Hand-over note after the visit to the survey operator

They map land and inspect pipelines and power lines, with their own crews and their own workshop. They need a battery-powered survey drone that takes off and lands vertically on rotors and cruises on a fixed wing, because most of their sites have no strip. We would build about 150 a year. The price sits in the middle of the class. They pay for every repair, so a damaged drive, wing or tail must come off in the field with hand tools, without soldering.

What they ask for:
- Span 3.2 m. Taken apart, it must lie on a van floor 2.1 m long.
- Payload 5 kg. Ready to fly without payload it may weigh 28 kg at most, as two people carry it.
- At least 90 minutes in the air at 25 m/s with full payload, including take-off and landing.
- In hover at full load, thrust at least 40% above the weight, for gusty sites.
- Gusts in cruise and hard touchdowns both count as 3 g. Some touchdowns come with sideways drift.
- 44.4 V supply, to suit the test benches they own.
- Rain and dust to IP54.
- Battery packs are changed on site with one hand tool at most.
- One switch on the outside must cut all propulsion, whatever the electronics are doing.

Their usual camera is given: body 130 x 80 mm and 50 mm deep, lens 30 mm further down, 360 g, two M4 threads 50 mm apart on top, 70° field of view. It looks straight down and needs protection from rotor vibration. Heavier sensors take its place on other days.

Processes and suppliers are open.

**Design reasoning**

## What the numbers ask

I aim for 25 kg plus 5 kg of payload, a weight of 294 N. Each of four rotors then holds 74 N in hover, and 103 N with the 40% reserve. In a 3 g touchdown the feet share 883 N.

At 25 m/s, 0.8 m² of wing needs a lift coefficient of 294/(0.61 × 25² × 0.8) = 0.96, against about 1.3 at the stall.

## Rising on rotors, cruising on a wing

| Layout | For | Against |
|---|---|---|
| Four fixed rotors and a pusher | no tilting joint; each drive does one job | four stopped drives ride along: 4 × 535 g = 2.1 kg |
| Tilting front rotors | saves the 0.7 kg pusher drive | two joints carry full thrust, and one jam loses the aircraft |
| Tail-sitter | fewest drives | in a 10 m/s wind the upright wing catches about 60 N, a fifth of the weight |

For an operator who pays for repairs, 2.1 kg is the better price. Two booms at x ±520 carry the rotors, 1,005 mm apart fore and aft.

## Drives against what they must turn

Lift propellers are 610 mm across. At 508 mm, hover would take 20% more power. The four-pack battery gives 44.4 V and 50 Ah. The torque needs are estimates from disc theory and an assumed lift-to-drag ratio of 14.

| Drive | Needs | Has |
|---|---|---|
| Lift, hover | 1,070 W at 5,000 rpm = 2.0 N m | 2.3 N m |
| Lift, 120 N | 2,390 W at 6,500 rpm = 3.5 N m | 4.3 N m peak |
| Pusher, cruise | 21 N × 25 m/s / 0.75 = 700 W; 1.1 N m at 6,000 rpm | 1.2 N m |
| Aileron, ruddervator | about 0.2 N m at full travel | 0.4 N m, 1.1 peak |

At 170 rpm/V the lift motor's peak torque draws 4.3 × 170/9.55 = 77 A, so an 80 A controller fits. Propellers are fixed straight to the motors, with no reducer. Servo arm and horn are both 12 mm long, so surfaces follow one to one. The pusher and the rear lift motors (about 2.2 N m in hover) pass by under a tenth on estimates; if tests fall short, they must be larger.

## A wing that comes off at the root

A one-piece wing won't fit the van. Each panel slides on two carbon tubes. At 3 g a panel carries 3 × 131 N, centred 0.62 m outside the root, or 244 N m. The main joiner, 30 x 26 mm, has a section modulus of 1,155 mm³, so it sees 211 MPa even alone. The 16 mm rear joiner resists twist and is 30 mm shorter at each end, so the crew starts a wing on one tube.

Outside the joiner, two 12 x 2 mm carbon caps on a plywood web take over: 134 N m across 33 mm is 4.1 kN, or 170 MPa. The 1 mm skins lie on foam cores, which hold their shape.

## Booms and rotor mounts

Each boom is two 20 x 17 mm carbon tubes in a milled saddle. The front rotor's lever to the saddle is 434 mm: 120 N × 434 / 375 mm³ = 139 MPa. With only the front rotor pulling, the rear M5 bolt holds 120 × 505/160 = 379 N. The two bolts differ, M6 and M5, so they can't be swapped.

Motor and controller share one aluminium plate. It goes up into the pod on three M4 screws and plugs in as it rises.

## Standing on two legs and a fin

The legs are 6.35 mm 7075 leaves. Each takes 333 N at 153 mm from its seat: 51 N m on 309 mm³ is 165 MPa. The feet stand 67 mm further forward, which adds about 40 MPa of shear from twist; together that is a little over a third of yield. Drift as at the fin adds 207 N × 165 mm = 34 N m to one leg: 275 MPa at the seat and, with the twist, about 340 MPa where the leg has narrowed to 26 mm, two thirds of yield. The ventral fin is the third foot. Drift puts 131 N across its sole, 209 mm below the belly, so two aluminium tail frames reach about 50 mm down into it. Shared equally, that moment puts 188 MPa in the narrower post, which yields at 276. The sole lies about 100 mm behind the posts, so the bonded root has to help against the twist.

## Packs, camera and current

Four packs fill a plywood box that lies mostly ahead of the balance point; its sides hang on the joiner sleeves. The camera hangs on four 4 N/mm dampers. With its plate it swings at about 32 Hz and passes under a fifth of the 83 Hz rotor shake. A 5 kg payload sinks 49/16 = 3.1 mm, short of the stops at 4 mm. At 3 g it rests on them.

The outside switch lies in the coil circuit of a contactor that feeds all five drives. Autopilot and servos are fed ahead of it and stay live. Leads run inside, with a keyed plug at wing root, boom, pod and tail.

## Pieces for 150 aircraft a year

Injection tools for dozens of fairings and frames would not pay back. Laminated carbon shells would be lighter, but cost hours of hand work each. Formed polycarbonate takes knocks and needs one tool face.

| Pieces | Material | Process and what it asks |
|---|---|---|
| Fuselage, hatch, boom shells | PC, 1.5 mm | thermoformed; 1.5° draft; fuselage and booms split at the middle |
| Wing and tail skins | PC, 1 mm | thermoformed; split on the chord |
| Ailerons, ruddervators | PC | hollow profile, sawn; constant section |
| Fairings, tips, fin, coamings, nose frame | PA12 | sintered; ways out for powder |
| Fuselage frames, webs, tail ribs, decks | plywood, 3 and 4 mm | laser; tabs and slots |
| Wing cores | foam | routed from a flat face |
| Loaded ribs, tail frames, motor plates | 6061-T6, 3 mm | laser |
| Saddles, mounts, hardpoints | 6061-T6 | milled in two set-ups; saddles and mounts on five axes |
| Legs | 7075-T6 | laser, then rolled |
| Joiners, sleeves, boom tubes, caps | carbon fibre | bought |

Motors, propellers, controllers, servos, packs, contactor and avionics are bought.

## Building it and taking it apart

The battery box, frames and sleeves are bonded first, and the fuselage halves close around them. Wings are built on their spars, with cores laid in the lower skin before the upper one closes. Booms with their drives and the tail follow, and propellers go on last.

In the field, a latch and a hand screw free each wing, two bolts a boom, and two screws the tail. The hatch has two thumb screws and one that needs a key. Front packs come out before the rear ones slide forward.

## Check against the brief

| Target | Verdict |
|---|---|
| Span 3.2 m | met: tips at x ±1,600 mm |
| Van floor 2.1 m | met: fuselage 1.83 m with pitot |
| 28 kg without payload | 25 kg budgeted, 3 kg under the limit; to be weighed |
| Payload 5 kg | thrust covers it, as below; the plywood deck at 3 g is to be worked out |
| Hover thrust +40% | 4 × 120/294 = 1.63, +63% in sum; an estimated +54% in level hover, as the rear rotors carry a little more; to be tested |
| 90 minutes at 25 m/s | 2,220 Wh, less 15% reserve and 250 Wh of hover, at 850 W gives 1.9 h; to be tested |
| 3 g gusts and landings | legs met as worked out above; tubes and caps still need their makers' strengths, the posts a sum with the twist; bonds and whole airframe to be tested |
| 44.4 V | met: two 22.2 V packs in series |
| IP54 | gaskets, mesh and drains fitted; servos and lift drives lie behind openings and must be ordered sealed; to be tested |
| Camera | met for size and threads, and the 70° view is 41 mm wide at the 44 mm opening; vibration to be tested |
| Packs, one tool | met: one 2.5 mm hex key |
| Drive, wing, tail with hand tools | missed: drives, wings and the upper tail come off, but the ventral fin is bonded on; before release it must be held by screws instead, with a seal round the posts' holes in the belly, and the screws worked out for the drift load and its twist; the model still has the bonded fin, without these screws or the seal |
| One cut-off switch | met: it opens the contactor of all five drives |
| Middle price | not costed: parts, tools and labour to be priced |

Trade-offs, some still open:
- At 21 m/s and full load the lift coefficient would be 1.36, past the stall, so slow mapping needs a lighter payload.
- An upright pusher blade clears the floor by 7.5 mm. Its controller must park the blades level for landing. Tests must prove that, or the propeller must shrink.
- Balance is set for hover, which leaves the aircraft very stable and slow to pitch in cruise.
- The legs have no damper, so a hard landing rebounds.
- Lift blades turn about 180 to 200 mm above the ground; tall grass is out; the operator must be asked whether that suits.
- At full power a wing may draw an estimated 160 A for seconds through a 150 A fuse; its time curve must allow that, or it must be larger.
- The shells are bonded, so a crushed fuselage is replaced whole.

design.py (build123d, millimetres) builds the pieces and their assembly, and ends with product, the parts list, where each made piece names the folder of its shop programs. Its other words: bodies: what moves as one, the first standing still; joins: how the copies of a body hold; joints: a tree, each at 0 in the pose drawn; loops: pins that close a linkage; cables: drawn only; order: each copy with the way it comes from, and how far; show: about six seconds of the product at work; yearly: how many are made in a year; spec: the ratings, loads, sizes and flows of such a product; drives: what moves each axis; tools: tool points with their payload; balances: it walks, flies, swims or balances. Part 1 of 5:

FILE: design.py
"""X runs to the port tip, y aft from the nose, z up from the floor."""

import math
from bisect import bisect
from copy import deepcopy
from dataclasses import dataclass
from functools import cache

from build123d import *


# ---------------------------------------------------------------- walls and fits
SHELL = 1.5
SKIN = 1.0
PLY, FORMER = 3, 4
PLATE = 3.04
PRINT_WALL = 1.8
BOND, TAIL_BOND = 0.15, 0.2  # glue lines; the small tail skins are formed less evenly
PARTING = 0.08  # each of two formed halves stops this short of their parting
SEAM, ROOT_SEAM = 0.6, 0.7  # gap round hatches, and at the wing's root
DRAFT = 1.5
LEAD_IN = 0.5
CLEAR = {2: 2.2, 2.2: 2.5, 3: 3.4, 4: 4.5, 5: 5.5, 6: 6.6}
PILOT = {2.2: 1.75, 2.9: 2.3}
SUNK_HEAD, SUNK_UNDER = (6.72, 1.86, 2), 0.1  # ISO 10642 M3: head, height, key; it lies so far under the face

# ---------------------------------------------------------------- fuselage
NOSE_Z, SHAFT_Z, TAIL_END = 243, 249, 1640
# y, half width, keel, widest line, crown, fullness above, fullness below
FUSELAGE = (
    (0, 9, 234, NOSE_Z, 252, 2, 2),
    (15, 20, 227, NOSE_Z, 262, 2, 2),
    (50, 40, 214, NOSE_Z, 285, 2, 2.1),
    (115, 67, 194, 244, 317, 2.1, 2.3),
    (210, 95, 176, 247, 352, 2.2, 2.6),
    (330, 115, 164, 252, 377, 2.3, 2.9),
    (470, 123, 161, 258, 387, 2.4, 3),
    (620, 120, 163, 263, 382, 2.4, 3),
    (760, 106, 170, 265, 369, 2.3, 2.8),
    (900, 82, 185, 264, 348, 2.2, 2.5),
    (1040, 58, 202, 261, 326, 2.1, 2.2),
    (1180, 45, 210, 256, 307, 2, 2),
    (1340, 39, 212, 252, 295, 2, 2),
    (1500, 37, 212, 250, 288, 2, 2),
    (1600, 36, 213, SHAFT_Z, 285, 2, 2),
    (TAIL_END, 36, 213, SHAFT_Z, 285, 2, 2),
)
HATCH = ((134, 272), (500, 335), (500, 430), (60, 430), (60, 346))  # side view of the opening
BELLY = ((706, 203), (706, 130), (850, 130), (850, 214))
HATCH_CORNER = 14
LIP_OUT, LIP_IN, LIP_SEAT, LIP_BACK = 10, 11, 2.7, 5
GASKET_FROM, GASKET_TO, GASKET_T = 2, 9, 1.7
COAMING_SPLITS, BOW_Y, BOW_W = (236, 466), 220, 20
BOW_RIB_T, BOW_RIB_HALF, BOW_RIB_ZS = 8, 90, (282, 318)  # the rib under the front screw's bow: its lower edge at the ends and in the middle
TONGUE_W, TONGUE_REACH, TONGUE_FOOT, TONGUE_DEEP, TONGUE_WEDGE = 24, 7, 24, 6, 16  # under the hatch's front edge
HATCH_SCREWS = ((0, BOW_Y), (54, 482), (-54, 482))
HATCH_PLUG, HATCH_PLUG_SIZE = (71, 328), (8, 0.8, 3, 5)  # head, its height, stud, hole
WING_HEAD, WING_GRIP = (10, 2), (12, 7, 2.5)  # the hatch's two rear screws are turned by hand
HATCH_BOW_YS, HATCH_BOW_H = (260, 380), 12
BELLY_SCREWS = ((52, 724), (-52, 724), (52, 832), (-52, 832))
NOSE_SCREWS = ((184, 246), (262, 243))
SWITCH_Y, SWITCH_Z, SWITCH_SIZE = 1167, 260, (54, 28)
VENT_Y, VENT_Z, VENT_SIZE, VENT_SLOT, VENT_PITCH = 1503, 250, (32, 22), (13, 4.2), 5.6
DRAIN, DRAIN_SIZE = (22, 1345), (9, 1.6, 3, 6)  # head, its height, stud, hole
BEZEL_RIM, BEZEL_DEEP, WINDOW_CORNER, SWITCH_PANEL = 3, 7, 3.5, 1.6
HATCH_WASHER, BELLY_WASHER = (8, 4, 0.8), (6, 3, 0.5)  # outside, bore, thickness
STROBE_Y, PATCH_Y, PUCK_Y, PUCK_Z, WHIP_Y = 525, 765, 1103, 329, 875
STUD_HOLE = 10
SEAM_W, SEAM_T = 30, 0.5  # lap strips inside the seam of the halves
SEAM_STRIPS = {"Nose": (46, 398, -1), "Belly": (456, 694, -1), "Keel": (862, 1597, -1), "Spine": (512, 1597, 1)}  # from, to, keel or crown
PITOT_L, PITOT_D, PLUG_NOSE, PLUG_TIP, PLUG_D, PLUG_L, PLUG_THREAD = 105, 6, 7, 11, 13.8, 50, 16
NIPPLE_X, STATIC_FROM = 1.6, 40

# frames
NOSE_FRAME_Y, STOP_FRAME_Y, MAIN_FRAME_Y, REAR_FRAME_Y, BAY_FRAME_Y = 40, 258, 532, 688, 864
CONE_FRAME_YS, TAIL_FRAME_YS = (1022, 1215), (1460, 1522)
FLOOR_TAB, DECK_TAB = 30, 14
FLOOR_Z, BOX_HALF, LONGERON_TOP, HORN_TOP, STOP_TOP, SILL_Z = 185, 73, 287, 323, 232, 216
HORN_Y, LONGERON_END = 636, 800
LOOM_X, LOOM_Z, LOOM_SLOT = 93, 256, (44, 16)
PACK = (70, 210, 95)  # 6S 25 Ah
PACK_YS = (368, 578)
STRAP_YS, STRAP_W, STRAP_T, STRAP_LAP = (328, 410), 20, 1.2, 50  # over the front packs
STRAP_WINDOW, STRAP_WINDOW_Z = (60, 28), 218  # in the longerons
CUSHION_L, CUSHION_W, CUSHION_RAMP, CUSHION_XS, CUSHION_Y, CUSHION_Z = 136, 10, 20, (12, 66), 563, 202  # round the rear packs
TOP_CUSHION, SIDE_CUSHION, END_CUSHION = 9.4, 4.3, 7  # free heights, squeezed 25 to 30%
PULL_X, PULL_LOOP, PULL_L = 31, (15, 22), 160  # a pull strap on each rear pack; it ends before the main sleeve
FUSE_X, FUSE_Y, FUSE_SIZE, FUSE_HOLES = 57, 523, (44, 18, 18), (54, 0)
TRAY_FRONT, TRAY_SCREW, TRAY_TAB, TRAY_NOTCH = 478, (82, 485), 8, (108, 13)
PILOT_Y, PILOT_SIZE, PILOT_HOLES = 517, (76, 46, 22), (86, 34)  # autopilot, at the hatch's mouth
PORT_XS, PORT_YS, PORT_SIZE, PORT_DEEP = (-29, -10, 9), (-17, -5, 7), (12, 5), 4  # the sockets in its top
POWER_PORT, POWER_PORT_SIZE, LEAD_ZS = (29, -5), (10, 30), (342, 335, 328)  # each row's leads pass over those behind
RADIO_Y, RADIO_SIZE, RADIO_HOLES = 590, (60, 34, 14), (70, 0)
NOSE_TRAY_Z, NOSE_TRAY_FRONT, NOSE_TRAY_T = 219, 94, 2.5
SENSOR_Y, SENSOR_SIZE, SENSOR_HOLES = 106, (24, 20, 11), (34, 0)  # airspeed sensor
BOARD_Y, BOARD_LIFT, BOARD_SIZE, BOARD_T, BOARD_HOLES = 161, 7, (116, 84), 2, (107, 75)
SUPPLY_PLUG, CONTACTOR_PLUG, SWITCH_PLUG, SIGNAL_PLUG = (-16, 35), (-36, 35), (1, 35), (40, 13)  # on the board
POWER_Y, CONTACTOR_X, CONTACTOR_SIZE, CONTACTOR_HOLES = 231, -52, (44, 40, 40), (52, 30)
BATTERY_STUD, STUD_L, HOLDER_SIZE, HOLDER_TAB = (-7, 12), 11, (14, 16, 16), (12, 1.2)  # the board's fuse on the contactor's M6 stud
BUS_X, BUS_SIZE, BUS_HOLES = 29, (78, 44, 26), (86, 34)  # fuse block
LUG_T = 2  # mounting flange of the bought boxes
DECK_Z, CAMERA_Y, DAMPERS, DAMPER_H, PAYLOAD_T = 278, 778, (68, 94), 12, 2.28
CAMERA, CAMERA_HOLES, LENS_L = (130, 80, 50), (50, 0), 30
LENS_HOLE, WINDOW_D, WINDOW_T, WINDOW_SEAT = 44, 50, 1.1, 4.2  # clear of a 70 degree field

# legs and fin
LEG_Y, LEG_T, LEG_GAP, LEG_FLAT, LEG_R, LEG_ANGLE = 427, 6.35, 1, 59, 95, 66
LEG_RAKE, LEG_RAKE_FROM, LEG_KNEE, LEG_KNEE_W, LEG_FOOT_W = 67, 12, 70, 26, 16
LEG_TOP_W, LEG_SEAT, LEG_RELIEF = 46, 42, 1.5  # a leaf of even stress that springs from the end of its seat; it stores 13 J, its share of a landing at 1.5 m/s
LEG_BOLTS, PAD_Z, PAD_T, PAD_SKIRT, PAD_SIZE = (22, 24), 168, 4, 6, (140, 54)
BEARER_REACH, BEARER_T, BEARER_W = 78, 5, 44  # the hardpoint's arms, over the feet
LEG_GROOVE, SHOE_T, SHOE_WALL, SHOE_DEEP, SHOE_R = LEG_TOP_W + 1.4, 3, 1.2, 12, 1.5
FIN = ((SHOE_T, 1569, 1625, 9), (25, 1541, 1620, 11), (55, 1515, 1613, 13), (100, 1478, 1600, 15), (170, 1440, 1591, 18), (228, 1404, 1594, 22))  # z, lead, trail, thickness
FIN_POSTS, FIN_POST_END, FIN_POST_Z, FIN_WEB, FIN_SILL = (14, 12), 8, 160, 11, 231  # each tail frame reaches down into the fin
FIN_NEST = 45  # lies aslant in the build chamber
PYLON = ((262, 1300, 1560, 56), (278, 1318, 1552, 50), (292, 1336, 1552, 46), (303, 1356, 1570, 44), (314, 1392, 1598, 46), (326, 1436, 1614, 48))
TAIL_SEAT_Y = 1391  # the pylon is cut away aft of here for the tail
TAIL_SEAT_Z, TAIL_SEAT_RISE, TAIL_SEAT_FALL = 300, 2.5, 12  # the ridge that the tail sits on: height at the front screw, slope aft and to each side
TAIL_SCREWS, TAIL_GRIP, TAIL_DUCT_Y, TAIL_DUCT = (1437, 1535), 14.5, 1485, 16
TAIL_PLUG_L, TAIL_SOCKET_Z, TAIL_SOCKET_L, TAIL_PLUG_FLAT, TAIL_PLUG_STOP = 10, 1.5, 6, 6, 1.5

# pusher
RING_D, RING_BORE, RING_L, HEAD_HOLE = 68.1, 65, 38, 6.5  # bonded into the end of the tail cone
CUP_D, CUP_L, CUP_FLOOR, CUP_WALL, CUP_FLANGE, CUP_SCREW_Y = RING_BORE - 0.1, 24, 4, 4, 2, 1624
CUP_VENT, CUP_VENT_R, CUP_VENT_ANGLES = 7, 24, (-40, -20, 0, 20)
CUP_HOLES, CUP_DUCT, CUP_DUCT_Z, BUSH_BORE = 12, 12, 21, 9.5
PUSHER_D, PUSHER_L, PUSHER_PCD, PUSHER_FOOT, PUSHER_SEAT, PUSHER_HUB = 63, 50, 30, 12, 58, 14
PUSHER_PROP, PUSHER_POSE = 483, 39.5
DRIVE_PIN_D, DRIVE_PIN_L, DRIVE_PIN_PCD = 3, 8, 17  # two pins clock the propeller to the motor's index
SHELF_T, SHELF_R, SHELF_Z, SHELF_TOP, SHELF_L, SHELF_ESC = 1.52, 2, -21, -4, 104, 68
ESC, ESC_BASE, ESC_HOLE, ESC_FINS, ESC_FAN = (34, 52, 13), 68, (13, 30.5), 9, (25, 7)

# ---------------------------------------------------------------- wing and tail
# Clark Y: station, upper and lower ordinate, in per cent of the chord
CLARK_Y = ((0, 3.5, 3.5), (1.25, 5.45, 1.93), (2.5, 6.5, 1.47), (5, 7.9, 0.93), (10, 9.6, 0.42), (15, 10.68, 0.15), (20, 11.36, 0.03), (30, 11.7, 0),
           (40, 11.4, 0), (50, 10.52, 0), (60, 9.15, 0), (70, 7.35, 0), (80, 5.22, 0), (90, 2.8, 0), (100, 0, 0))
# the tail pushes down, so its camber is inverted; after NACA 43012, with a straight flank below
INVERTED = ((0, 12, 12), (1.25, 13.05, 8.8), (2.5, 13.25, 7.25), (5, 13.3, 5.15), (10, 12.9, 2.5), (15, 12.35, 0.95), (20, 11.75, 0.2), (30, 10.5, 0),
            (40, 9.25, 0), (50, 7.95, 0), (60, 6.55, 0), (70, 5.05, 0), (80, 3.45, 0), (90, 1.77, 0), (100, 0, 0))
FLAT_FROM = 30


@dataclass(frozen=True)
class Panel:
    """A straight-tapered surface. Its frame has x along the trailing edge and z = 0 on the flat underside."""

    section: tuple
    trail_y: float
    under_z: float
    dihedral: float
    nose_down: float
    root: float
    tip: float
    root_chord: float
    tip_chord: float
    thick: float
    flap: float
    flap_from: float
    flap_to: float
    travel: float
    servo_x: float
    servo_y: float
    bond: float

    def chord(self, x):
        return self.root_chord + (self.tip_chord - self.root_chord) * (x - self.root) / (self.tip - self.root)

    @property
    def frame(self):
        return Pos(0, self.trail_y, self.under_z) * Rot(self.nose_down, 0, 0) * Rot(0, -self.dihedral, 0)

    @property
    def incidence(self):
        """Of the chord against the flat underside, in radians."""
        return math.atan(self.section[0][1] * self.thick / 100)

    @property
    def chord_plane(self):
        """Where the two skins part."""
        return Pos(0, 0, SKIN / math.cos(self.incidence)) * Rot(-math.degrees(self.incidence), 0, 0)

    def roof(self, x, y):
        """Height of the upper skin's inside."""
        chord, along = self.chord(x), y
        for _ in range(3):
            spot = foil_point(self.section, chord, self.thick, 1, math.sqrt(1 + along / chord))
            along = (y - spot.Y * math.sin(self.incidence)) / math.cos(self.incidence)
        return (self.chord_plane * Pos(0, spot.X, spot.Y)).position.Z


WING = Panel(CLARK_Y, 875, 274.5, 0.8, 0, 165, 1450, 312, 208, 1.1, 55, 800, 1420, 20, 1125, -96, BOND)
TAIL = Panel(INVERTED, 1633, 321, 9.5, 10, 36, 420, 229, 99, 1, 50, 48, 404, 30, 178, -94, TAIL_BOND)  # it trims with 7 degrees up at 21 m/s and 1 down at 26
# x, chord, trailing edge, rise, thickness above and below the chord line
WING_TIP = ((WING.tip + BOND, 208, 0, 0, 1.1, 1.1), (1485, 198, 0, 1, 1.07, 1.07), (1520, 179, 1, 7, 1, 1), (1550, 149, 3, 18, 0.95, 0.95), (1577, 106, 5, 33, 0.9, 0.9), (1593, 64, 7, 45, 0.9, 0.9), (1600, 28, 8, 51, 0.9, 0.9))
TAIL_TIP = ((TAIL.tip + BOND, 99, 0, 0, 1, 1), (438, 90, 3, 1, 1, 0.95), (453, 76, 10, 4, 1, 0.85), (465, 54, 20, 11, 1, 0.8), (474, 26, 31, 20, 1, 0.8))
FAIRING = ((62, 420, 34, 0, 1.75, 3.6), (92, 386, 17, 0, 1.52, 2.9), (116, 346, 7, 0, 1.3, 1.95), (138, 321, 2, 0, 1.15, 1.3), (WING.root - ROOT_SEAM, 312, 0, 0, 1.1, 1.1))
FAIRING_NEST = 34  # lies aslant in the build chamber
SPIGOT = 14  # the tips are pieces of their own
WING_RIBS = (WING.root + PLY / 2, 501.5, 538.5, 798)  # root, two at the boom, and a short one at the aileron
# foam cores: first and last x, and for a nose core its share of the chord
NOSE_CORES = {"inner": (212, 499.5, 18), "outer": (540.5, 1435.5, 30)}
REAR_CORES = {"inner": (183, 499.5), "middle": (540.5, 1075), "outer": (1145, 1435.5)}
CORE_LAST, CORE_GAP, CORE_RELIEF, SLEEVE_GROOVE, LOOM_GROOVE, LEAD_GROOVE, GROOVE_Z = 88, 0.6, 12.7, 19.05, 26, 6.35, 7
TAIL_RIBS = (TAIL.root + PLY / 2, 115, 215, 305)
BLOCK_T, BLOCK_FROM = 12, 9  # between main sleeve and spar
SPAR_AT, CAP_W, CAP_T = 0.6, 12, 2  # share of the chord before the trailing edge
MAIN_JOINER, REAR_JOINER = (660, 300.2, 30, 26), (775, 293.5, 16, 14)  # y, z, outside, bore
# the sleeves of each wing and of the fuselage are bonded on one pair of ground mandrels, which sets their pitch within 0.05
JOINER_L, SLEEVE_WALL, SLEEVE_PLAY, WING_SLEEVE_L, FUSELAGE_SLEEVE_L = 1009, 1, 0.2, 343, 327
REAR_JOINER_SHORT, JOINER_CHAMFER = 30, 0.7  # a wing starts on the main joiner alone
REAR_JOINER_L = JOINER_L - 2 * REAR_JOINER_SHORT
TAIL_SPAR, TAIL_PIN = (-70, 7, 7, 5, 296), (-170, 10, 5, 3, 106)  # y, z, outside, bore, length
TAIL_SOCKET, TAIL_LEAD_Y = 12, -112
ROOT_GASKET_T = 1  # foam, squeezed into the seam
DUCT_Y, DUCT_Z, PLUG_SIZE, PLUG_DEPTH = -140, 16, (38, 16), 16  # root and boom connectors
PLUG_NOSE_SIZE, SOCKET_PEG = (32, 11), (20, 10, 3)  # the peg: aft, up, diameter
LATCH_X, LATCH_Y, LATCH_SCREWS, KEEPER_SCREWS = 183, -265, (9, 15), (-36.5, -41.5)
LOCK_X, LUG_Z, LUG_SIZE, LUG_PLATE, LATCH_BLOCK_L = 150, 15, (62, 16), 6.35, 42
HINGE_W, HINGE_T, HINGE_GAP = 14, 0.3, 0.5
SERVO, SERVO_Z, SERVO_LUGS, SERVO_LUG_X = (34, 30, 10), 6.6, (-27.5, 11.5), -14
SERVO_MIDDLE, SERVO_FRAME, SERVO_FRAME_T, SERVO_WINDOW, COVER_SCREWS = (-15, -8), (66, 56), 3.5, (60, 50), (52, 42)
ARM_L, ARM_T, BALL_D, BALL_X, BALL_L = 12, 2.5, 4.8, 5.25, 5.5
HORN_T, HORN_FOOT, HORN_PEGS, FLAP_WEB = 4.5, (9, 25), (13, 20), 0.8

# ---------------------------------------------------------------- booms
BOOM_X, BOOM_TOP = 520, 282
BOOM = (
    (42, 3, 233, 236, 239, 2, 2),
    (45, 10, 228, 236, 244, 2, 2),
    (53, 19, 222, 236, 251, 2.1, 2.1),
    (70, 31, 217, 236, 258, 2.2, 2.2),
    (98, 41, 214, 237, 264, 2.4, 2.4),
    (130, 44, 216, 239, 266, 2.4, 2.4),
    (170, 38, 222, 242, 266, 2.4, 2.3),
    (210, 25, 232, 247, 265, 2.3, 2.2),
    (255, 16, 239, 252, 266, 2.2, 2.2),
    (340, 15, 243, 256, 270, 2.2, 2.2),
    (450, 15, 247, 261, 275, 2.2, 2.2),
    (525, 17, 248, 265, 281, 2.2, 2.4),
    (585, 20, 247, 270, 297, 2.5, 3),
    (660, 22, 247, 274, 308, 3, 3.2),
    (780, 22, 246, 271, 304, 3, 3.2),
    (835, 20, 245, 266, 291, 2.8, 3),
    (900, 16, 239, 255, 271, 2.3, 2.3),
    (1000, 16, 224, 239, 253, 2.2, 2.2),
    (1045, 25, 211, 229, 249, 2.3, 2.2),
    (1085, 38, 201, 221, 247, 2.4, 2.3),
    (1125, 44, 195, 218, 245, 2.4, 2.4),
    (1157, 41, 193, 216, 243, 2.4, 2.4),
    (1185, 31, 196, 215, 237, 2.2, 2.2),
    (1202, 19, 201, 215, 230, 2.1, 2.1),
    (1210, 10, 207, 215, 223, 2, 2),
    (1213, 3, 212, 215, 218, 2, 2),
)


@dataclass(frozen=True)
class Arm:
    """One half of a boom: its rotor, and the tube that runs from the motor mount up to the saddle."""

    hub_y: float
    base_z: float
    inward: int
    slope: float
    tube_l: float
    in_saddle: float
    formers: tuple


FRONT = Arm(125, 238, 1, 2.6, 440, 50, (46, 370))
REAR = Arm(1130, 217, -1, 8.6, 283, 42, (66, 195))
TUBE_D, TUBE_BORE, TUBE_FIT, SOCKET_L, PIN_D, PIN_L, PIN_FROM = 20, 17, 20.3, 28, 3, 24, 12
MOUNT_T, BOSS_W, BOSS_FROM, TUBE_FROM, TUBE_Z = 8, 25, 37, 44, 10
PLATE_SCREWS, PLATE_EAR, PLATE_WINDOW = ((0, -41), (20, 36), (-20, 36)), 11, 26
LIFT_ESC_D, LIFT_ESC_T, MOUNT_DUCT_Z, MOUNT_DUCT_L = 60, 10, 13.5, 10
PHASE_D, PHASE_PITCH, PHASE_FROM, PHASE_ZS, PHASE_SLOT = 3.5, 4.5, 20, (-4, 18.8), (17, 34.5)  # the motor's leads loop round the plate, toward the pod's end
PHASE_PLUG, PHASE_PLUG_Y, PHASE_PIN, PHASE_PIN_PITCH = (19, 12, 8), -3, (4, 9), 6
POD_SOCKET, POD_SOCKET_Z, POD_NECK, POD_PLUG = (21, 12, 12), 7.3, 4, (15, 6.5, 7)  # the controller plugs in as its plate goes up
BOOM_BOLTS, DOWEL_OFF, DOWEL_IN, FOOT_W, POST_D, POST_W = (630, 790), 12, 9, 16, 14, 7
BOLT_DS, BOLT_CORES, BOLT_THREAD, BOLT_DRILL = (6, 5), (5, 4.2), 14, 15.5  # unlike, so that they can't be swapped; blind holes
TENON_Z, TENON_H, DOWEL_SLOT = 8, 8, 1
SADDLE_W, SADDLE_H, SADDLE_WALL, SADDLE_BEVEL, BOOM_DUCT, BOOM_DUCT_Z = 26, 31.5, 3, 4, 10, 260.5
CHANNEL_W, CHANNEL_ROOF, CHAMBER_ROOF, CHAMBER_L, SADDLE_BAY, PLUG_PLAY = 11, 263.5, 270, 12, 58, 0.2
POD_MOUTH = ((-54, -34), (-47, -19), (-20, -11), (20, -10), (47, -10), (53, -28))  # from the hub, toward the wing
MOTOR_D, MOTOR_L, MOTOR_PCD, MOTOR_SEAT, MOTOR_FOOT, MOTOR_BASE, MOTOR_VENTS = 72, 28, 40, 31, 5, 50, 18
LIFT_PROP, LIFT_HUB, PROP_PCD, CLAMP_T = 610, 7, 20, 1.9
PROP_POSES = (29, 70, -17, 45)  # port front, starboard front, port rear, starboard rear
# share of the radius, chord, thickness, pitch angle, drop
BLADE = ((0.03, 22, 6, 0, 0), (0.1, 22, 6, 5, 0), (0.2, 40, 5.5, 19, 3), (0.32, 54, 5, 20, 5), (0.5, 48, 4, 15, 3), (0.7, 36, 3, 11, 1), (0.88, 23, 2, 9, 0), (0.97, 14, 1.5, 8, 0), (1, 6, 1, 8, 0))

ON_BASE = (Align.CENTER, Align.CENTER, Align.MIN)
HANGING = (Align.CENTER, Align.CENTER, Align.MAX)
FLIP = Rot(180, 0, 0)


# ================================================================ curves and bodies
def between(rows, at):
    """The row at that station, on curves that pass through the given rows and never overshoot them."""
    k = min(max(bisect([r[0] for r in rows], at) - 1, 0), len(rows) - 2)

    def rate(i, c):
        return (rows[i + 1][c] - rows[i][c]) / (rows[i + 1][0] - rows[i][0])

    def slope(i, c):
        if i in (0, len(rows) - 1):
            return rate(min(i, len(rows) - 2), c)
        p, q, a, b = rate(i - 1, c), rate(i, c), rows[i][0] - rows[i - 1][0], rows[i + 1][0] - rows[i][0]
        return 3 * (a + b) / ((a + 2 * b) / p + (2 * a + b) / q) if p * q > 0 else 0

    h = rows[k + 1][0] - rows[k][0]
    t = (at - rows[k][0]) / h
    return [at] + [(1 + 2 * t) * (1 - t) ** 2 * rows[k][c] + t * (1 - t) ** 2 * h * slope(k, c) + t * t * (3 - 2 * t) * rows[k + 1][c] + t * t * (t - 1) * h * slope(k + 1, c) for c in range(1, len(rows[0]))]


def hull_point(rows, y, turn):
    """A point on the port side of a body, from the keel (turn -90) to the crown (turn 90)."""
    _, half, keel, widest, crown, above, below = between(rows, y)
    c, s = math.cos(math.radians(turn)), math.sin(math.radians(turn))
    n, high = (above, crown - widest) if s > 0 else (below, widest - keel)
    r = (abs(c) ** n + abs(s) ** n) ** (-1 / n)
    return Vector(half * r * c, y, widest + r * s * (high - math.tan(math.radians(DRAFT)) * half * r * c))


def hull_section(rows, y, inset, past):
    points = []
    for turn in range(-90, 91, 15):
        spot = hull_point(rows, y, turn)
        normal = (hull_point(rows, y + 0.01, turn) - spot).cross(hull_point(rows, y, turn + 0.01) - hull_point(rows, y, turn - 0.01)).normalized()
        spot -= Vector(normal.X, 0, normal.Z) * (inset / (1 - normal.Y**2))
        points.append(Vector(max(-(past or 0), 0) if abs(turn) == 90 else spot.X, y, spot.Z))
    lean, step = math.tan(math.radians(DRAFT)), points[6].X * math.pi / 12

    def flank(side):
        return Edge.make_spline([Vector(side * p.X, y, p.Z) for p in points], [Vector(side, 0, lean) * step, Vector(-side, 0, lean) * step], parameters=list(range(13)), scale=False)

    if past is None:
        return Wire([flank(1), flank(-1)])
    past = max(past, 0)
    rim = [points[-1], points[-1] + Vector(-past, 0, past * lean), points[0] - Vector(past, 0, past * lean), points[0]]
    return Wire([flank(1), *(Edge.make_line(a, b) for a, b in zip(rim, rim[1:]) if (a - b).length > 0)])


@cache
def lofted_hull(rows, inset, past, closed):
    spans = [(a[0], b[0], max(2, round((b[0] - a[0]) / (12 if rows == BOOM else 80)))) for a, b in zip(rows, rows[1:])]
    stations = [first + (last - first) * k / count for first, last, count in spans for k in range(count)] + [rows[-1][0]]
    if closed:
        stations = [y for y in stations if stations[0] + inset <= y <= stations[-1] - inset]
    return Solid.make_loft([hull_section(rows, y, inset, past) for y in stations])


def hull(rows, inset=0.0, past=None, closed=False):
    """The body through rows, inset under its skin: whole, or its port half reaching past the parting or stopping short of it."""
    return deepcopy(lofted_hull(rows, inset, past, closed))


def foil_point(section, chord, thick, side, s):
    """On the inside of the upper (1) or lower (-1) skin, from the nose (s = 0) to the trailing edge at the origin (s = 1)."""
    rows = [(math.sqrt(p / 100), (upper if side > 0 else lower) - section[0][1] * (1 - p / 100)) for p, upper, lower in section]
    return Vector(chord * (s * s - 1), chord * thick * between(rows, s)[1] / 100)


def foil_side(section, chord, thick, side, grow, last=100):
    """The edges of one side of a section, grown outward, from the nose to the station last."""
    stations = [math.sqrt(p / 100) for p, _, _ in section if p <= (last if side > 0 else FLAT_FROM)]
    ways = [(foil_point(section, chord, thick, side, s + 1e-4) - foil_point(section, chord, thick, side, s - 1e-4)).normalized() for s in stations]
    if side < 0:
        ways[-1] = -foil_point(section, chord, thick, side, stations[-1]).normalized()
    points = [foil_point(section, chord, thick, side, s) + Vector(-w.Y, w.X) * (grow * side) for s, w in zip(stations, ways)]
    curve = Edge.make_spline(points, [ways[0], ways[-1]], parameters=stations)
    if side > 0:
        return [curve]
    return [curve, Edge.make_line(points[-1], points[-1] + ways[-1] * (chord * (last - FLAT_FROM) / 100 / ways[-1].X))]


def foil(section, chord, above, below, grow, last=100):
    upper, lower = foil_side(section, chord, above, 1, grow, last), foil_side(section, chord, below, -1, grow, last)
    return Wire([*upper, Edge.make_line(upper[-1] @ 1, lower[-1] @ 1), *lower[::-1]])


def foil_body(panel, rows, grow, last=100):
    """A loft through sections of a panel, in the panel's frame."""
    return Solid.make_loft([panel.chord_plane * Pos(x, trail, rise) * Plane.YZ.location * foil(panel.section, chord, above, below, grow, last) for x, chord, trail, rise, above, below in rows])


def straight(panel, *stations):
    return [(x, panel.chord(x), 0, 0, panel.thick, panel.thick) for x in stations]


def strut_body(rows, inset=0.0):
    """An upright loft through symmetric streamlined sections (NACA four-digit thickness)."""
    wires = []
    for z, lead, trail, thickness in rows:
        lead, trail, half = lead + 3 * inset, trail - 5 * inset, thickness / 2 - inset
        shares = [(k / 8) ** 2 for k in range(9)]
        flank = [(0.85 * p**0.5 + 10 * (half - 0.85) * (0.2969 * p**0.5 - 0.126 * p - 0.3516 * p**2 + 0.2843 * p**3 - 0.1036 * p**4), lead + (trail - lead) * p, z) for p in shares]
        points = [(-x, y, z) for x, y, z in flank[:0:-1]] + flank
        wires.append(Wire([Edge.make_spline(points, parameters=list(range(17))), Edge.make_line(points[-1], points[0])]))
    return Solid.make_loft(wires)


def slice_of(solid, plane):
    """The section of a solid on a plane, laid on XY."""
    return plane.to_local_coords((solid & plane).faces()[0])


def side_prism(corners, radius, grow=0.0):
    """An outline in side view, drawn right across the aircraft."""
    with BuildPart() as prism:
        with BuildSketch(Plane.YZ) as outline:
            Polygon(*corners, align=None)
            if radius:
                fillet(outline.vertices(), radius)
            if grow:
                offset(amount=grow)
        extrude(amount=200, both=True)
    return prism.part


def mirrored(part):
    with BuildPart() as other:
        add(mirror(part, Plane.YZ, mode=Mode.PRIVATE))
    return other.part


# ================================================================ places
def across(place, flip="x"):
    """The starboard place for a port one; flip is the piece's own axis that turns round."""
    plane, image = Plane(place), lambda v: Vector(-v.X, v.Y, v.Z)
    return Plane(image(plane.origin), image(plane.x_dir) * (-1 if flip == "x" else 1), image(plane.z_dir) * (-1 if flip == "z" else 1)).location


def both(*places, flip="x"):
    """Each place on the port side, then its starboard twin."""
    return [twin for place in places for twin in (place, across(place, flip))]


def grid(spacing):
    return [Pos(x * spacing[0] / 2, y * spacing[1] / 2) for y in ((-1, 1) if spacing[1] else (0,)) for x in (1, -1)]


def ring(pcd, start=45):
    return [Rot(0, 0, start + 90 * k) * Pos(pcd / 2, 0) for k in range(4)]


def on_surface(solid, start, way, x_dir):
    """Where a line from outside meets a solid, with z along the outward normal."""
    spot, normal = min(solid.find_intersection_points(Axis(start, way)), key=lambda hit: (hit[0] - Vector(start)).length)
    normal = normal if normal.dot(Vector(way)) < 0 else -normal
    if abs(spot.X) < 0.1:
        spot, normal = Vector(0, spot.Y, spot.Z), Vector(0, normal.Y, normal.Z).normalized()
    return Plane(spot, Vector(x_dir) - normal * normal.dot(Vector(x_dir)), normal).location


@cache
def on_top(x, y):
    return on_surface(hull(FUSELAGE), (x or 0.01, y, 500), (0, 0, -1), (1, 0, 0))


@cache
def on_belly(x, y):
    return on_surface(hull(FUSELAGE), (x or 0.01, y, 0), (0, 0, 1), (1, 0, 0))


@cache
def on_flank(y, z):
    return on_surface(hull(FUSELAGE), (300, y, z), (-1, 0, 0), (0, 1, 0))


@cache
def cup_screw_places():
    """On the tail ring, under holes in the skin that clear the heads."""
    ways = [Vector(1, 0, up).normalized() for up in (1, -1)]
    return [Plane(Vector(0, CUP_SCREW_Y, SHAFT_Z) + w * RING_D / 2, (0, 1, 0), w).location for w in ways]


@cache
def latch_place():
    """On the wing's upper skin at its root, in the wing's frame."""
    return on_surface(foil_body(WING, straight(WING, WING.root, WING.tip), SKIN), (LATCH_X, LATCH_Y, 100), (0, 0, -1), (1, 0, 0))


def frame_place(y):
    return Plane.XZ.offset(-y - FORMER / 2).location


def on_tail(y):
    """On the ridge of the tail's seat, square to it."""
    return Pos(0, TAIL_SCREWS[0], TAIL_SEAT_Z) * Rot(TAIL_SEAT_RISE, 0, 0) * Pos(0, y - TAIL_SCREWS[0], 0)


@cache
def tongue_place():
    """On the crown, under the free edge of the coaming's front lip."""
    corner, top = (Vector(0.01, *HATCH[k]) for k in (0, -1))
    along = (corner - top).normalized()
    return on_surface(hull(FUSELAGE, LIP_BACK), top + Vector(0, -along.Z, along.Y) * LIP_IN, along, (1, 0, 0))


def rib_place(panel, x):
    return panel.frame * Plane.YZ.offset(x).location


def servo_place(panel):
    return panel.frame * Pos(panel.servo_x, panel.servo_y, 0)


def hinge_place(panel, x):
    return panel.frame * Pos(x, -panel.flap, 0)


def joiner_place(joiner, x):
    return Pos(x, *joiner[:2]) * Rot(0, 90, 0)


def mount_place(arm):
    """A motor's base in the boom's frame, with y toward the wing."""
    return Pos(0, arm.hub_y, arm.base_z) * Rot(0, 0, 0 if arm.inward > 0 else 180)


def tube_on_mount(arm):
    """The outer end of a boom tube in the mount's frame, with z along the tube."""
    return Pos(0, TUBE_FROM, TUBE_Z) * Rot(arm.slope - 90, 0, 0)


def tube_place(arm, along=0.0):
    return mount_place(arm) * tube_on_mount(arm) * Pos(0, 0, along)


def pin_places(arm):
    """On a tube's own axis, across it: the pin in the mount and the pin in the saddle."""
    return [Pos(0, 0, along) * Rot(0, 90, 0) for along in (PIN_FROM, arm.tube_l - PIN_FROM)]


FUSES = both(Pos(FUSE_X, FUSE_Y) * Rot(0, 0, 90))  # on the avionics tray
NOSE_UNITS = ((0, BOARD_Y, BOARD_HOLES), (0, SENSOR_Y, SENSOR_HOLES), (CONTACTOR_X, POWER_Y, CONTACTOR_HOLES), (BUS_X, POWER_Y, BUS_HOLES))
BOOM_FRAME = WING.frame * Pos(BOOM_X, -WING.trail_y, -BOOM_TOP)
PUSHER_FRAME = Pos(0, TAIL_END, SHAFT_Z) * Rot(-90, 0, 0)  # z aft, y down
NEST = Rot(FAIRING_NEST, 0, 0)
MOUNT_DUCT = Pos(0, TUBE_FROM, MOUNT_DUCT_Z) * Rot(-90, 0, 0)  # in the mount's frame, with z toward the wing
POD_SOCKET_Y = BOSS_FROM - POD_SOCKET[1] / 2
LUG_FRAME = Pos(LOCK_X, LATCH_Y, LUG_Z) * Rot(0, WING.dihedral, 0)  # in the wing's frame; level, like the joiners


# ================================================================ fuselage shells
def seam_bores():
    top = [(on_top(0, y), STUD_HOLE) for y in (STROBE_Y, PATCH_Y, PUCK_Y)] + [(on_top(0, TAIL_DUCT_Y), TAIL_DUCT)]
    posts = [(Pos(on_belly(0, y + FORMER / 2).position) * FLIP, wide + 1) for y, wide in zip(TAIL_FRAME_YS, FIN_POSTS)]
    return top + [(on_belly(0, WHIP_Y), STUD_HOLE)] + posts


def shell_bores(side):
    """Place and size of the round holes in the port (1) or starboard (-1) half."""
    flank = [(on_flank(y, z), CLEAR[3]) for y, z in NOSE_SCREWS] + [(place, HEAD_HOLE) for place in cup_screw_places()] + [(on_belly(*DRAIN), DRAIN_SIZE[3])]
    return [(place if side > 0 else across(place), d) for place, d in flank] + seam_bores()


def shell_windows(side):
    """What is routed out of a fuselage half, in side view."""
    duct = (WING.frame * Pos(100, DUCT_Y, DUCT_Z)).position
    with BuildSketch() as windows:
        add(slice_of(side_prism(HATCH, HATCH_CORNER), Plane.YZ))
        add(slice_of(side_prism(BELLY, HATCH_CORNER), Plane.YZ))
        for y, z, d, _ in (MAIN_JOINER, REAR_JOINER):
            with Locations((y, z)):
                Circle(d / 2 + SLEEVE_WALL + BOND)
        with Locations((duct.Y, duct.Z)):
            SlotOverall(PLUG_SIZE[0] + 6, PLUG_SIZE[1] + 4)
        for y, z, (long, high) in [(VENT_Y, VENT_Z, VENT_SIZE)] + [(SWITCH_Y, SWITCH_Z, SWITCH_SIZE)] * (side > 0):
            with Locations((y, z)):
                RectangleRounded(long - 2 * BEZEL_RIM, high - 2 * BEZEL_RIM, WINDOW_CORNER)
    return windows.sketch


def leg_window():
    """The opening in the belly that the leg hardpoint fills, in plan."""
    with BuildSketch() as window:
        with Locations((0, LEG_Y)):
            RectangleRounded(PAD_SIZE[0] + 2 * BOND, PAD_SIZE[1] + 2 * BOND, 4 + BOND)
    return window.sketch


def fuselage_half(side):
    windows, belly, bores = shell_windows(side), leg_window(), shell_bores(1)
    with BuildPart() as half:
        add(hull(FUSELAGE, 0, -PARTING))
        add(hull(FUSELAGE, SHELL, 2), mode=Mode.SUBTRACT)
        for window in windows.faces():
            extrude(Plane.YZ * window, amount=200, both=True, mode=Mode.SUBTRACT)
        extrude(belly, amount=FLOOR_Z, mode=Mode.SUBTRACT)
        for place, d in bores:
            with Locations(place):
                Cylinder(d / 2, 12, mode=Mode.SUBTRACT)
    return half.part


def make_port_fuselage_half():
    return fuselage_half(1)


def make_starboard_fuselage_half():
    return mirrored(fuselage_half(-1))


def seam_strip(first, last, side):
    """A glass-epoxy strip that both halves are lapped on; it lies in notches of the frames."""
    bores = seam_bores()
    with BuildPart() as strip:
        with Locations((0, (first + last) / 2, SHAFT_Z + side * 100)):
            Box(SEAM_W, last - first, 200)
        add(hull(FUSELAGE, SHELL + 0.1), mode=Mode.INTERSECT)
        add(hull(FUSELAGE, SHELL + 0.1 + SEAM_T), mode=Mode.SUBTRACT)
        for place, d in bores:
            if first < place.position.Y < last:
                with Locations(place):
                    Cylinder(d / 2, 12, mode=Mode.SUBTRACT)
    return strip.part


def lid_frame(corners):
    """A lid's own frame: on the straight side seam, with z pointing out of the fuselage."""
    (y0, z0), (y1, z1) = (corners[0], corners[1]) if corners == HATCH else (corners[3], corners[0])
    return Pos(0, y0, z0) * Rot(math.degrees(math.atan2(z1 - z0, y1 - y0)), 0, 0)


def lid_bores(corners):
    if corners == HATCH:
        return [(on_top(x, y), CLEAR[4]) for x, y in HATCH_SCREWS] + [(place, HATCH_PLUG_SIZE[3]) for place in both(on_top(*HATCH_PLUG))]
    return [(on_belly(x, y), CLEAR[3]) for x, y in BELLY_SCREWS] + [(on_belly(0, CAMERA_Y), LENS_HOLE)]


def lid(corners):
    own, outline, bores = lid_frame(corners).inverse(), side_prism(corners, HATCH_CORNER, -SEAM), lid_bores(corners)
    with BuildPart() as cover:
        add(own * hull(FUSELAGE))
        add(own * outline, mode=Mode.INTERSECT)
        add(own * hull(FUSELAGE, SHELL), mode=Mode.SUBTRACT)
        for place, d in bores:
            with Locations(own * place):
                Cylinder(d / 2, 12, mode=Mode.SUBTRACT)
    return cover.part


def make_top_hatch():
    return lid(HATCH)


def make_belly_cover():
    return lid(BELLY)


def hatch_bow(y):
    """It keeps the hatch's sides from spreading under the gasket's push."""
    outer, inner = (frame_outline(y, inset) for inset in (SHELL + BOND, SHELL + HATCH_BOW_H))
    (y0, z0), (y1, z1) = HATCH[:2]
    with BuildPart() as bow:
        with BuildSketch():
            add(outer)
            add(inner, mode=Mode.SUBTRACT)
            with Locations((0, round(z0 + (z1 - z0) * (y - y0) / (y1 - y0) + LIP_IN + 4))):
                Rectangle(300, 300, align=(Align.CENTER, Align.MAX), mode=Mode.SUBTRACT)
        extrude(amount=FORMER / 2, both=True)
    return bow.part


def make_front_hatch_bow():
    return hatch_bow(HATCH_BOW_YS[0])


def make_rear_hatch_bow():
    return hatch_bow(HATCH_BOW_YS[1])


def make_hatch_tongue():
    """It is bonded under the hatch; its wedge goes under the coaming's lip and draws the front edge onto the gasket."""
    own = tongue_place().inverse()
    with BuildPart() as wedge:
        with Locations((0, -TONGUE_REACH, -TONGUE_DEEP)):
            Box(TONGUE_W, 2 * TONGUE_REACH, 2 * TONGUE_DEEP, align=(Align.CENTER, Align.MIN, Align.MIN))
        add(Rot(TONGUE_WEDGE, 0, 0) * own * hull(FUSELAGE, LIP_BACK), mode=Mode.INTERSECT)
    with BuildPart() as tongue:
        with BuildSketch(Plane.YZ):
            Polygon((2, -TONGUE_DEEP), (TONGUE_REACH, -TONGUE_DEEP), (TONGUE_FOOT, 0), (TONGUE_FOOT, 8), (2, 8), align=None)
        extrude(amount=TONGUE_W / 2, both=True)
        add(own * hull(FUSELAGE, SHELL + BOND), mode=Mode.INTERSECT)
        add(wedge.part)
    return tongue.part


def make_window_ring():
    """A flat seat for the camera's window on the curved belly cover."""
    inside = on_belly(0, CAMERA_Y).inverse() * hull(FUSELAGE, SHELL + BOND)
    with BuildPart() as seat:
        Cylinder(WINDOW_D / 2 + 1.5, WINDOW_SEAT + 0.8, align=HANGING)
        add(inside, mode=Mode.INTERSECT)
        Cylinder(LENS_HOLE / 2, 20, mode=Mode.SUBTRACT)
        with Locations((0, 0, -WINDOW_SEAT)):
            Cylinder(WINDOW_D / 2 + 0.3, 2, align=HANGING, mode=Mode.SUBTRACT)
    return seat.part


@cache
def coaming(corners):
    """The lip under a hatch seam: bonded to the shell, stepped down for the gasket, with a boss under each screw.."""
    top = corners == HATCH
    seats, insert_d = [place for place, _ in lid_bores(corners)[: 3 if top else 4]], 5 if top else 4
    outside, opening, inside = (side_prism(corners, HATCH_CORNER, grow) for grow in (LIP_OUT, 0, -LIP_IN))
    with BuildPart() as mouth:
        add(inside)
        with Locations(*seats):
            Box(insert_d + 10, 16, 30, mode=Mode.SUBTRACT)
        if top:
            with Locations((0, BOW_Y, 350)):
                Box(400, BOW_W, 200, mode=Mode.SUBTRACT)
    with BuildPart() as bosses:
        with Locations(*seats):
            Cylinder(insert_d, 10, align=HANGING)
        add(hull(FUSELAGE, SHELL + 0.1), mode=Mode.INTERSECT)
    with BuildPart() as lip:
        add(outside - mouth.part)
        add(hull(FUSELAGE, SHELL + BOND), mode=Mode.INTERSECT)
        add(hull(FUSELAGE, LIP_BACK), mode=Mode.SUBTRACT)
        add(opening - hull(FUSELAGE, LIP_SEAT), mode=Mode.SUBTRACT)
        add(bosses.part)
        with Locations(*seats):
            Cylinder(insert_d / 2, 24, mode=Mode.SUBTRACT)
    return lip.part


def coaming_length(first, last, from_x=-200):
    whole = deepcopy(coaming(HATCH))
    with BuildPart() as length:
        add(whole)
        with Locations((from_x, first, 0)):
            Box(400, last - first, 500, align=Align.MIN, mode=Mode.INTERSECT)
    return length.part


def make_front_coaming():
    """A deep rib stiffens the bow that the front screw pulls on."""
    lip, (ends, middle) = coaming_length(0, COAMING_SPLITS[0]), BOW_RIB_ZS
    with BuildPart() as rib:
        with BuildSketch(Plane.XZ.offset(BOW_W / 2 - BOW_Y - 0.5)):
            with BuildLine():
                ThreePointArc((-BOW_RIB_HALF, ends), (0, middle), (BOW_RIB_HALF, ends))
                Polyline((BOW_RIB_HALF, ends), (BOW_RIB_HALF, middle + 60), (-BOW_RIB_HALF, middle + 60), (-BOW_RIB_HALF, ends))
            make_face()
        extrude(amount=BOW_RIB_T, dir=(0, 1, 0))
        add(hull(FUSELAGE, LIP_BACK - 1), mode=Mode.INTERSECT)
        with Locations(on_top(*HATCH_SCREWS[0])):
            Cylinder(CLEAR[5] / 2, 24, mode=Mode.SUBTRACT)
    with BuildPart() as front:
        add(lip)
        add(rib.part)
    return front.part


def make_port_coaming_rail():
    return coaming_length(*COAMING_SPLITS, from_x=0)


def make_starboard_coaming_rail():
    return mirrored(make_port_coaming_rail())


def make_rear_coaming():
    return coaming_length(COAMING_SPLITS[1], TAIL_END)


def make_belly_coaming():
    return coaming(BELLY)


def gasket(corners):
    """Self-adhesive foam tape, drawn at its free thickness.."""
    outer, inner = (side_prism(corners, HATCH_CORNER, -step) for step in (GASKET_FROM, GASKET_TO))
    with BuildPart() as tape:
        add(outer - inner)
        add(hull(FUSELAGE, LIP_SEAT - GASKET_T), mode=Mode.INTERSECT)
        add(hull(FUSELAGE, LIP_SEAT), mode=Mode.SUBTRACT)
    return tape.part


def make_hatch_gasket():
    return gasket(HATCH)


def make_belly_gasket():
    return gasket(BELLY)


# ================================================================ fuselage frame
def frame_outline(y, inset=SHELL + BOND):
    """The inside of the shell at the narrower face of the frame that begins at y."""
    return slice_of(hull(FUSELAGE, inset), Plane.XZ.offset(-y if y < 470 else -y - FORMER))


def notched_outline(y):
    """The same, with room for the seam strips."""
    whole, under = frame_outline(y), frame_outline(y, SHELL + BOND + SEAM_T + 0.1)
    with BuildSketch() as outline:
        add(whole)
        Rectangle(SEAM_W + 1, 1000, mode=Mode.SUBTRACT)
        add(under)
    return outline.sketch


def make_nose_frame():
    """Its rim follows the steep inside of the nose."""
    with BuildPart() as frame:
        with Locations((0, NOSE_FRAME_Y, NOSE_Z)):
            Box(200, FORMER, 200, align=(Align.CENTER, Align.MIN, Align.CENTER))
            Cylinder(PLUG_D / 2 + BOND, 4 * FORMER, rotation=(90, 0, 0), mode=Mode.SUBTRACT)
        add(hull(FUSELAGE, SHELL + 0.1), mode=Mode.INTERSECT)
    return frame.part


def make_stop_frame():
    outline = notched_outline(STOP_FRAME_Y)
    with BuildPart() as frame:
        with BuildSketch():
            add(outline)
            with Locations((0, STOP_TOP)):
                Rectangle(300, 300, align=(Align.CENTER, Align.MIN), mode=Mode.SUBTRACT)
            with Locations(*[(x, FLOOR_Z + 22) for x in (-35, 35)]):
                SlotOverall(50, 20, mode=Mode.SUBTRACT)
            with Locations((0, FLOOR_Z - PLY / 2)):
                Rectangle(FLOOR_TAB + 2 * BOND, PLY + 2 * BOND, mode=Mode.SUBTRACT)
        extrude(amount=FORMER / 2, both=True)
    return frame.part


def ring_frame(y, sill):
    """A frame that the battery box runs through, with a way for the loom on each side."""
    outline = notched_outline(y)
    with BuildPart() as frame:
        with BuildSketch():
            add(outline)
            with Locations((0, sill - BOND)):
                Rectangle(2 * (BOX_HALF + PLY + BOND), HORN_TOP + 1 - sill, align=(Align.CENTER, Align.MIN), mode=Mode.SUBTRACT)
            with Locations((0, HORN_TOP)):
                RectangleRounded(90, 56, 20, mode=Mode.SUBTRACT)
            with Locations((LOOM_X, LOOM_Z), (-LOOM_X, LOOM_Z)):
                SlotOverall(*LOOM_SLOT, rotation=90, mode=Mode.SUBTRACT)
            if sill > FLOOR_Z:
                with Locations((0, FLOOR_Z - PLY / 2)):
                    Rectangle(FLOOR_TAB + 2 * BOND, PLY + 2 * BOND, mode=Mode.SUBTRACT)
        extrude(amount=FORMER / 2, both=True)
    return frame.part


def make_main_frame():
    return ring_frame(MAIN_FRAME_Y, FLOOR_Z - PLY)


def make_rear_frame():
    return ring_frame(REAR_FRAME_Y, SILL_Z)

def make_bay_frame():
    outline = notched_outline(BAY_FRAME_Y)
    with BuildPart() as frame:
        with BuildSketch():
            add(outline)
            with Locations((0, DECK_Z + 30)):
                RectangleRounded(90, 44, 18, mode=Mode.SUBTRACT)
            with Locations((0, DECK_Z - 40)):
                RectangleRounded(116, 58, 24, mode=Mode.SUBTRACT)
            with Locations((0, DECK_Z)):
                Rectangle(FLOOR_TAB + 2 * BOND, PLY + 2 * BOND, mode=Mode.SUBTRACT)
        extrude(amount=FORMER / 2, both=True)
    return frame.part


def cone_frame(y):
    outline, row = notched_outline(y), between(FUSELAGE, y)
    with BuildPart() as frame:
        with BuildSketch():
            add(outline)
            with Locations((0, (row[2] + row[4]) / 2)):
                Circle(row[1] - 10, mode=Mode.SUBTRACT)
        extrude(amount=FORMER / 2, both=True)
    return frame.part


def make_front_cone_frame():
    return cone_frame(CONE_FRAME_YS[0])


def make_rear_cone_frame():
    return cone_frame(CONE_FRAME_YS[1])


def fin_post(k, grow=0.0):
    """The leg of a tail frame that is bonded into the fin, seen from the front."""
    half, keel = FIN_POSTS[k] / 2 + grow, between(FUSELAGE, TAIL_FRAME_YS[k])[2]
    flank = [(FIN_POST_END / 2 + grow, FIN_POST_Z - 10 * grow), (half, keel - 5), (half, keel + 10)]
    with BuildSketch() as post:
        Polygon(*flank, *[(-x, z) for x, z in flank[::-1]], align=None)
    return post.sketch


def tail_frame(k):
    """It takes the fin's side load and passes it to the skin all round."""
    outline, post, row = notched_outline(TAIL_FRAME_YS[k]), fin_post(k), between(FUSELAGE, TAIL_FRAME_YS[k])
    with BuildSketch() as duct:
        with Locations((0, (row[2] + row[4]) / 2)):
            Circle(row[1] - 10)
        with Locations((0, FIN_SILL)):
            Rectangle(100, 100, align=(Align.CENTER, Align.MAX), mode=Mode.SUBTRACT)
        fillet(duct.vertices().group_by(Axis.Y)[0], 8)
    with BuildPart() as frame:
        with BuildSketch():
            add([outline, post])
            add(duct.sketch, mode=Mode.SUBTRACT)
        extrude(amount=PLATE / 2, both=True)
    return frame.part


def make_front_tail_frame():
    return tail_frame(0)


def make_rear_tail_frame():
    return tail_frame(1)


def make_longeron():
    """A side of the battery box; it hangs the box on both joiner sleeves, and the straps are looped through its two front windows."""
    front, low = STOP_FRAME_Y + FORMER + BOND, FLOOR_Z - PLY
    with BuildPart() as longeron:
        with BuildSketch():
            Polygon((front, low + 12), (front + 40, low), (HORN_Y, low), (REAR_FRAME_Y - 8, SILL_Z), (REAR_FRAME_Y + 16, SILL_Z), (LONGERON_END, DECK_Z - 20),
                    (LONGERON_END, HORN_TOP - 10), (REAR_FRAME_Y + 16, HORN_TOP), (HORN_Y - TRAY_TAB, HORN_TOP), (HORN_Y - TRAY_TAB, LONGERON_TOP + PLY + 0.3),
                    (HORN_Y, LONGERON_TOP + PLY + 0.3), (HORN_Y, LONGERON_TOP), (TRAY_FRONT - 20, LONGERON_TOP), (front + 14, STOP_TOP), (front, STOP_TOP), align=None)
            for y, z, d, _ in (MAIN_JOINER, REAR_JOINER):
                with Locations((y, z)):
                    Circle(d / 2 + SLEEVE_WALL + BOND, mode=Mode.SUBTRACT)
            with Locations((580, 236)):
                SlotOverall(84, 50, mode=Mode.SUBTRACT)
            with Locations(*[(y, STRAP_WINDOW_Z) for y in STRAP_YS]):
                SlotOverall(*STRAP_WINDOW, mode=Mode.SUBTRACT)
            with Locations((LONGERON_END, DECK_Z)):
                Rectangle(2 * (DECK_TAB + BOND), PLY + 2 * BOND, mode=Mode.SUBTRACT)
        extrude(amount=PLY / 2, both=True)
    return longeron.part


def make_battery_floor():
    front, rear, half = STOP_FRAME_Y + FORMER + BOND, REAR_FRAME_Y - BOND, BOX_HALF - BOND
    with BuildPart() as floor:
        with BuildSketch():
            Polygon((-half + 14, front), (half - 14, front), (half, front + 36), (half, rear), (-half, rear), (-half, front + 36), align=None)
            with Locations((0, (front + rear) / 2)):
                Rectangle(FLOOR_TAB, rear - front + 2 * FORMER)
            with Locations(*[(x, y) for y in (355, 565, 650) for x in (-35, 35)]):
                Circle(18, mode=Mode.SUBTRACT)
        extrude(amount=PLY / 2, both=True)
    return floor.part


def avionics_holes():
    boxes = [(Pos(0, PILOT_Y), PILOT_HOLES), (Pos(0, RADIO_Y), RADIO_HOLES), *[(fuse, FUSE_HOLES) for fuse in FUSES]]
    return [Pos((place * hole).position) for place, spacing in boxes for hole in grid(spacing)]


def make_avionics_tray():
    """Its screws are sunk into the underside, which is the smooth roof of the rear packs."""
    half = BOX_HALF + PLY
    with BuildPart() as tray:
        with BuildSketch():
            with Locations((0, TRAY_FRONT)):
                Rectangle(2 * half, HORN_Y - 0.3 - TRAY_FRONT, align=(Align.CENTER, Align.MIN))
            with Locations((0, TRAY_SCREW[1])):
                SlotOverall(2 * TRAY_SCREW[0] + 12, 2 * (TRAY_SCREW[1] - TRAY_FRONT))
            with Locations(*both(Pos(*TRAY_SCREW))):
                Circle(CLEAR[3] / 2, mode=Mode.SUBTRACT)
            with Locations((52, RADIO_Y + 3), (-52, RADIO_Y + 3)):
                SlotOverall(60, 16, rotation=90, mode=Mode.SUBTRACT)
            with Locations((0, TRAY_FRONT)):
                RectangleRounded(TRAY_NOTCH[0], 2 * TRAY_NOTCH[1], 3, mode=Mode.SUBTRACT)
        extrude(amount=PLY / 2, both=True)
        with Locations(*[Pos(0, 0, -PLY / 2) * hole * FLIP for hole in avionics_holes()]):
            CounterSinkHole(CLEAR[3] / 2, SUNK_HEAD[0] / 2 + SUNK_UNDER, PLY, 90)
    return tray.part


def cushion(high):
    """A foam strip that is stuck on along y = 0; the packs slide in over its ramps."""
    half = CUSHION_L / 2
    with BuildPart() as strip:
        with BuildSketch():
            Polygon((-half, 0), (half, 0), (half, high / 2), (half - CUSHION_RAMP, high), (CUSHION_RAMP - half, high), (-half, high / 2), align=None)
        extrude(amount=CUSHION_W / 2, both=True)
    return strip.part


def make_top_cushion():
    return cushion(TOP_CUSHION)


def make_side_cushion():
    return cushion(SIDE_CUSHION)


def make_end_cushion():
    return cushion(END_CUSHION)


def make_tray_lug():
    reach = TRAY_SCREW[0] - BOX_HALF - PLY - BOND
    with BuildPart() as lug:
        with BuildSketch():
            Circle(5)
            with Locations((-reach, 0)):
                Rectangle(reach, 10, align=(Align.MIN, Align.CENTER))
        extrude(amount=-9)
        with Locations((-reach, 0, 0)):
            Box(2.5, 26, 18, align=(Align.MIN, Align.CENTER, Align.MAX))
        Cylinder(2, 18, mode=Mode.SUBTRACT)
    return lug.part


def make_payload_deck():
    front, rear, half = REAR_FRAME_Y + FORMER + BOND, BAY_FRAME_Y - BOND, BOX_HALF - BOND
    with BuildPart() as deck:
        with BuildSketch():
            with Locations((0, (front + rear) / 2)):
                Rectangle(2 * half, rear - front)
            with Locations((0, LONGERON_END - DECK_TAB / 2)):
                Rectangle(2 * (BOX_HALF + PLY), DECK_TAB)
            with Locations((0, rear)):
                Rectangle(FLOOR_TAB, 2 * FORMER)
            with Locations((0, CAMERA_Y)):
                RectangleRounded(110, 60, 20, mode=Mode.SUBTRACT)
                with Locations(*grid(DAMPERS)):
                    Circle(CLEAR[3] / 2, mode=Mode.SUBTRACT)
        extrude(amount=PLY / 2, both=True)
    return deck.part


def make_payload_plate():
    with BuildPart() as plate:
        with BuildSketch():
            RectangleRounded(DAMPERS[0] + 16, DAMPERS[1] + 16, 8)
            with Locations(*grid(DAMPERS)):
                Circle(CLEAR[3] / 2, mode=Mode.SUBTRACT)
            with Locations(*grid(CAMERA_HOLES)):
                Circle(CLEAR[4] / 2, mode=Mode.SUBTRACT)
            with Locations((0, 27), (0, -27)):
                SlotOverall(48, 24, mode=Mode.SUBTRACT)
        extrude(amount=PAYLOAD_T / 2, both=True)
    return plate.part


def make_nose_tray():
    """It carries airspeed sensor, distribution board, contactor and fuse block, and takes the four screws in the sides of the nose."""
    deck, (front_y, front_z), (rear_y, _) = NOSE_TRAY_Z + NOSE_TRAY_T, *NOSE_SCREWS
    stop, top = STOP_FRAME_Y - BOND, front_z + 8
    outline = side_prism(((NOSE_TRAY_FRONT, NOSE_TRAY_Z), (stop, NOSE_TRAY_Z), (stop, STOP_TOP + 0.3), (rear_y + 8, STOP_TOP + 0.3), (rear_y + 8, top), (front_y - 8, top), (NOSE_TRAY_FRONT, deck + 3)), 0)
    seats = both(*[on_flank(y, z) for y, z in NOSE_SCREWS])
    with BuildPart() as room:
        with Locations((0, front_y, deck)):
            Box(300, 300, 60, align=ON_BASE)
        add(hull(FUSELAGE, SHELL + BOND + NOSE_TRAY_T), mode=Mode.INTERSECT)
        with Locations(*seats):
            Cylinder(4.5, 20, mode=Mode.SUBTRACT)
    with BuildPart() as tray:
        add(outline)
        add(hull(FUSELAGE, SHELL + BOND), mode=Mode.INTERSECT)
        add(room.part, mode=Mode.SUBTRACT)
        with Locations(*seats):
            Cylinder(2, 24, mode=Mode.SUBTRACT)
        with Locations(*[Pos(x, y, deck) * hole for x, y, spacing in NOSE_UNITS for hole in grid(spacing)]):
            Cylinder(4.2, BOARD_LIFT, align=ON_BASE)
            Cylinder(2, 30, mode=Mode.SUBTRACT)
        with Locations((0, BOARD_Y, deck)):
            Cylinder(30, 10, mode=Mode.SUBTRACT)
    return tray.part


def make_distribution_board():
    with BuildPart() as board:
        with BuildSketch():
            Rectangle(*BOARD_SIZE)
            with Locations(*grid(BOARD_HOLES)):
                Circle(1.6, mode=Mode.SUBTRACT)
        extrude(amount=BOARD_T)
    return board.part


def make_nose_plug():
    """The dark tip of the nose; the pitot screws into its M8 thread."""
    r, tip = PLUG_D / 2, FUSELAGE[0][1]
    with BuildPart() as plug:
        with BuildSketch(Plane.XZ):
            Polygon((3.4, -PLUG_L), (r - LEAD_IN, -PLUG_L), (r, LEAD_IN - PLUG_L), (r, BOND), (tip, BOND), (tip, 1), (PLUG_TIP / 2, PLUG_NOSE), (4, PLUG_NOSE),
                    (4, PLUG_NOSE - PLUG_THREAD), (3.4, PLUG_NOSE - PLUG_THREAD), align=None)
        revolve(axis=Axis.Z)
    return plug.part


# ================================================================ legs, fin, pylon, fittings
def leg_reliefs():
    """Beyond the seat, where the legs spring free of the hardpoint."""
    long = PAD_SIZE[0] / 2 + 12 - LEG_SEAT
    with BuildSketch() as reliefs:
        with Locations(*both(Pos(LEG_SEAT + long / 2, 0))):
            RectangleRounded(long, LEG_GROOVE, 5)
    return reliefs.sketch
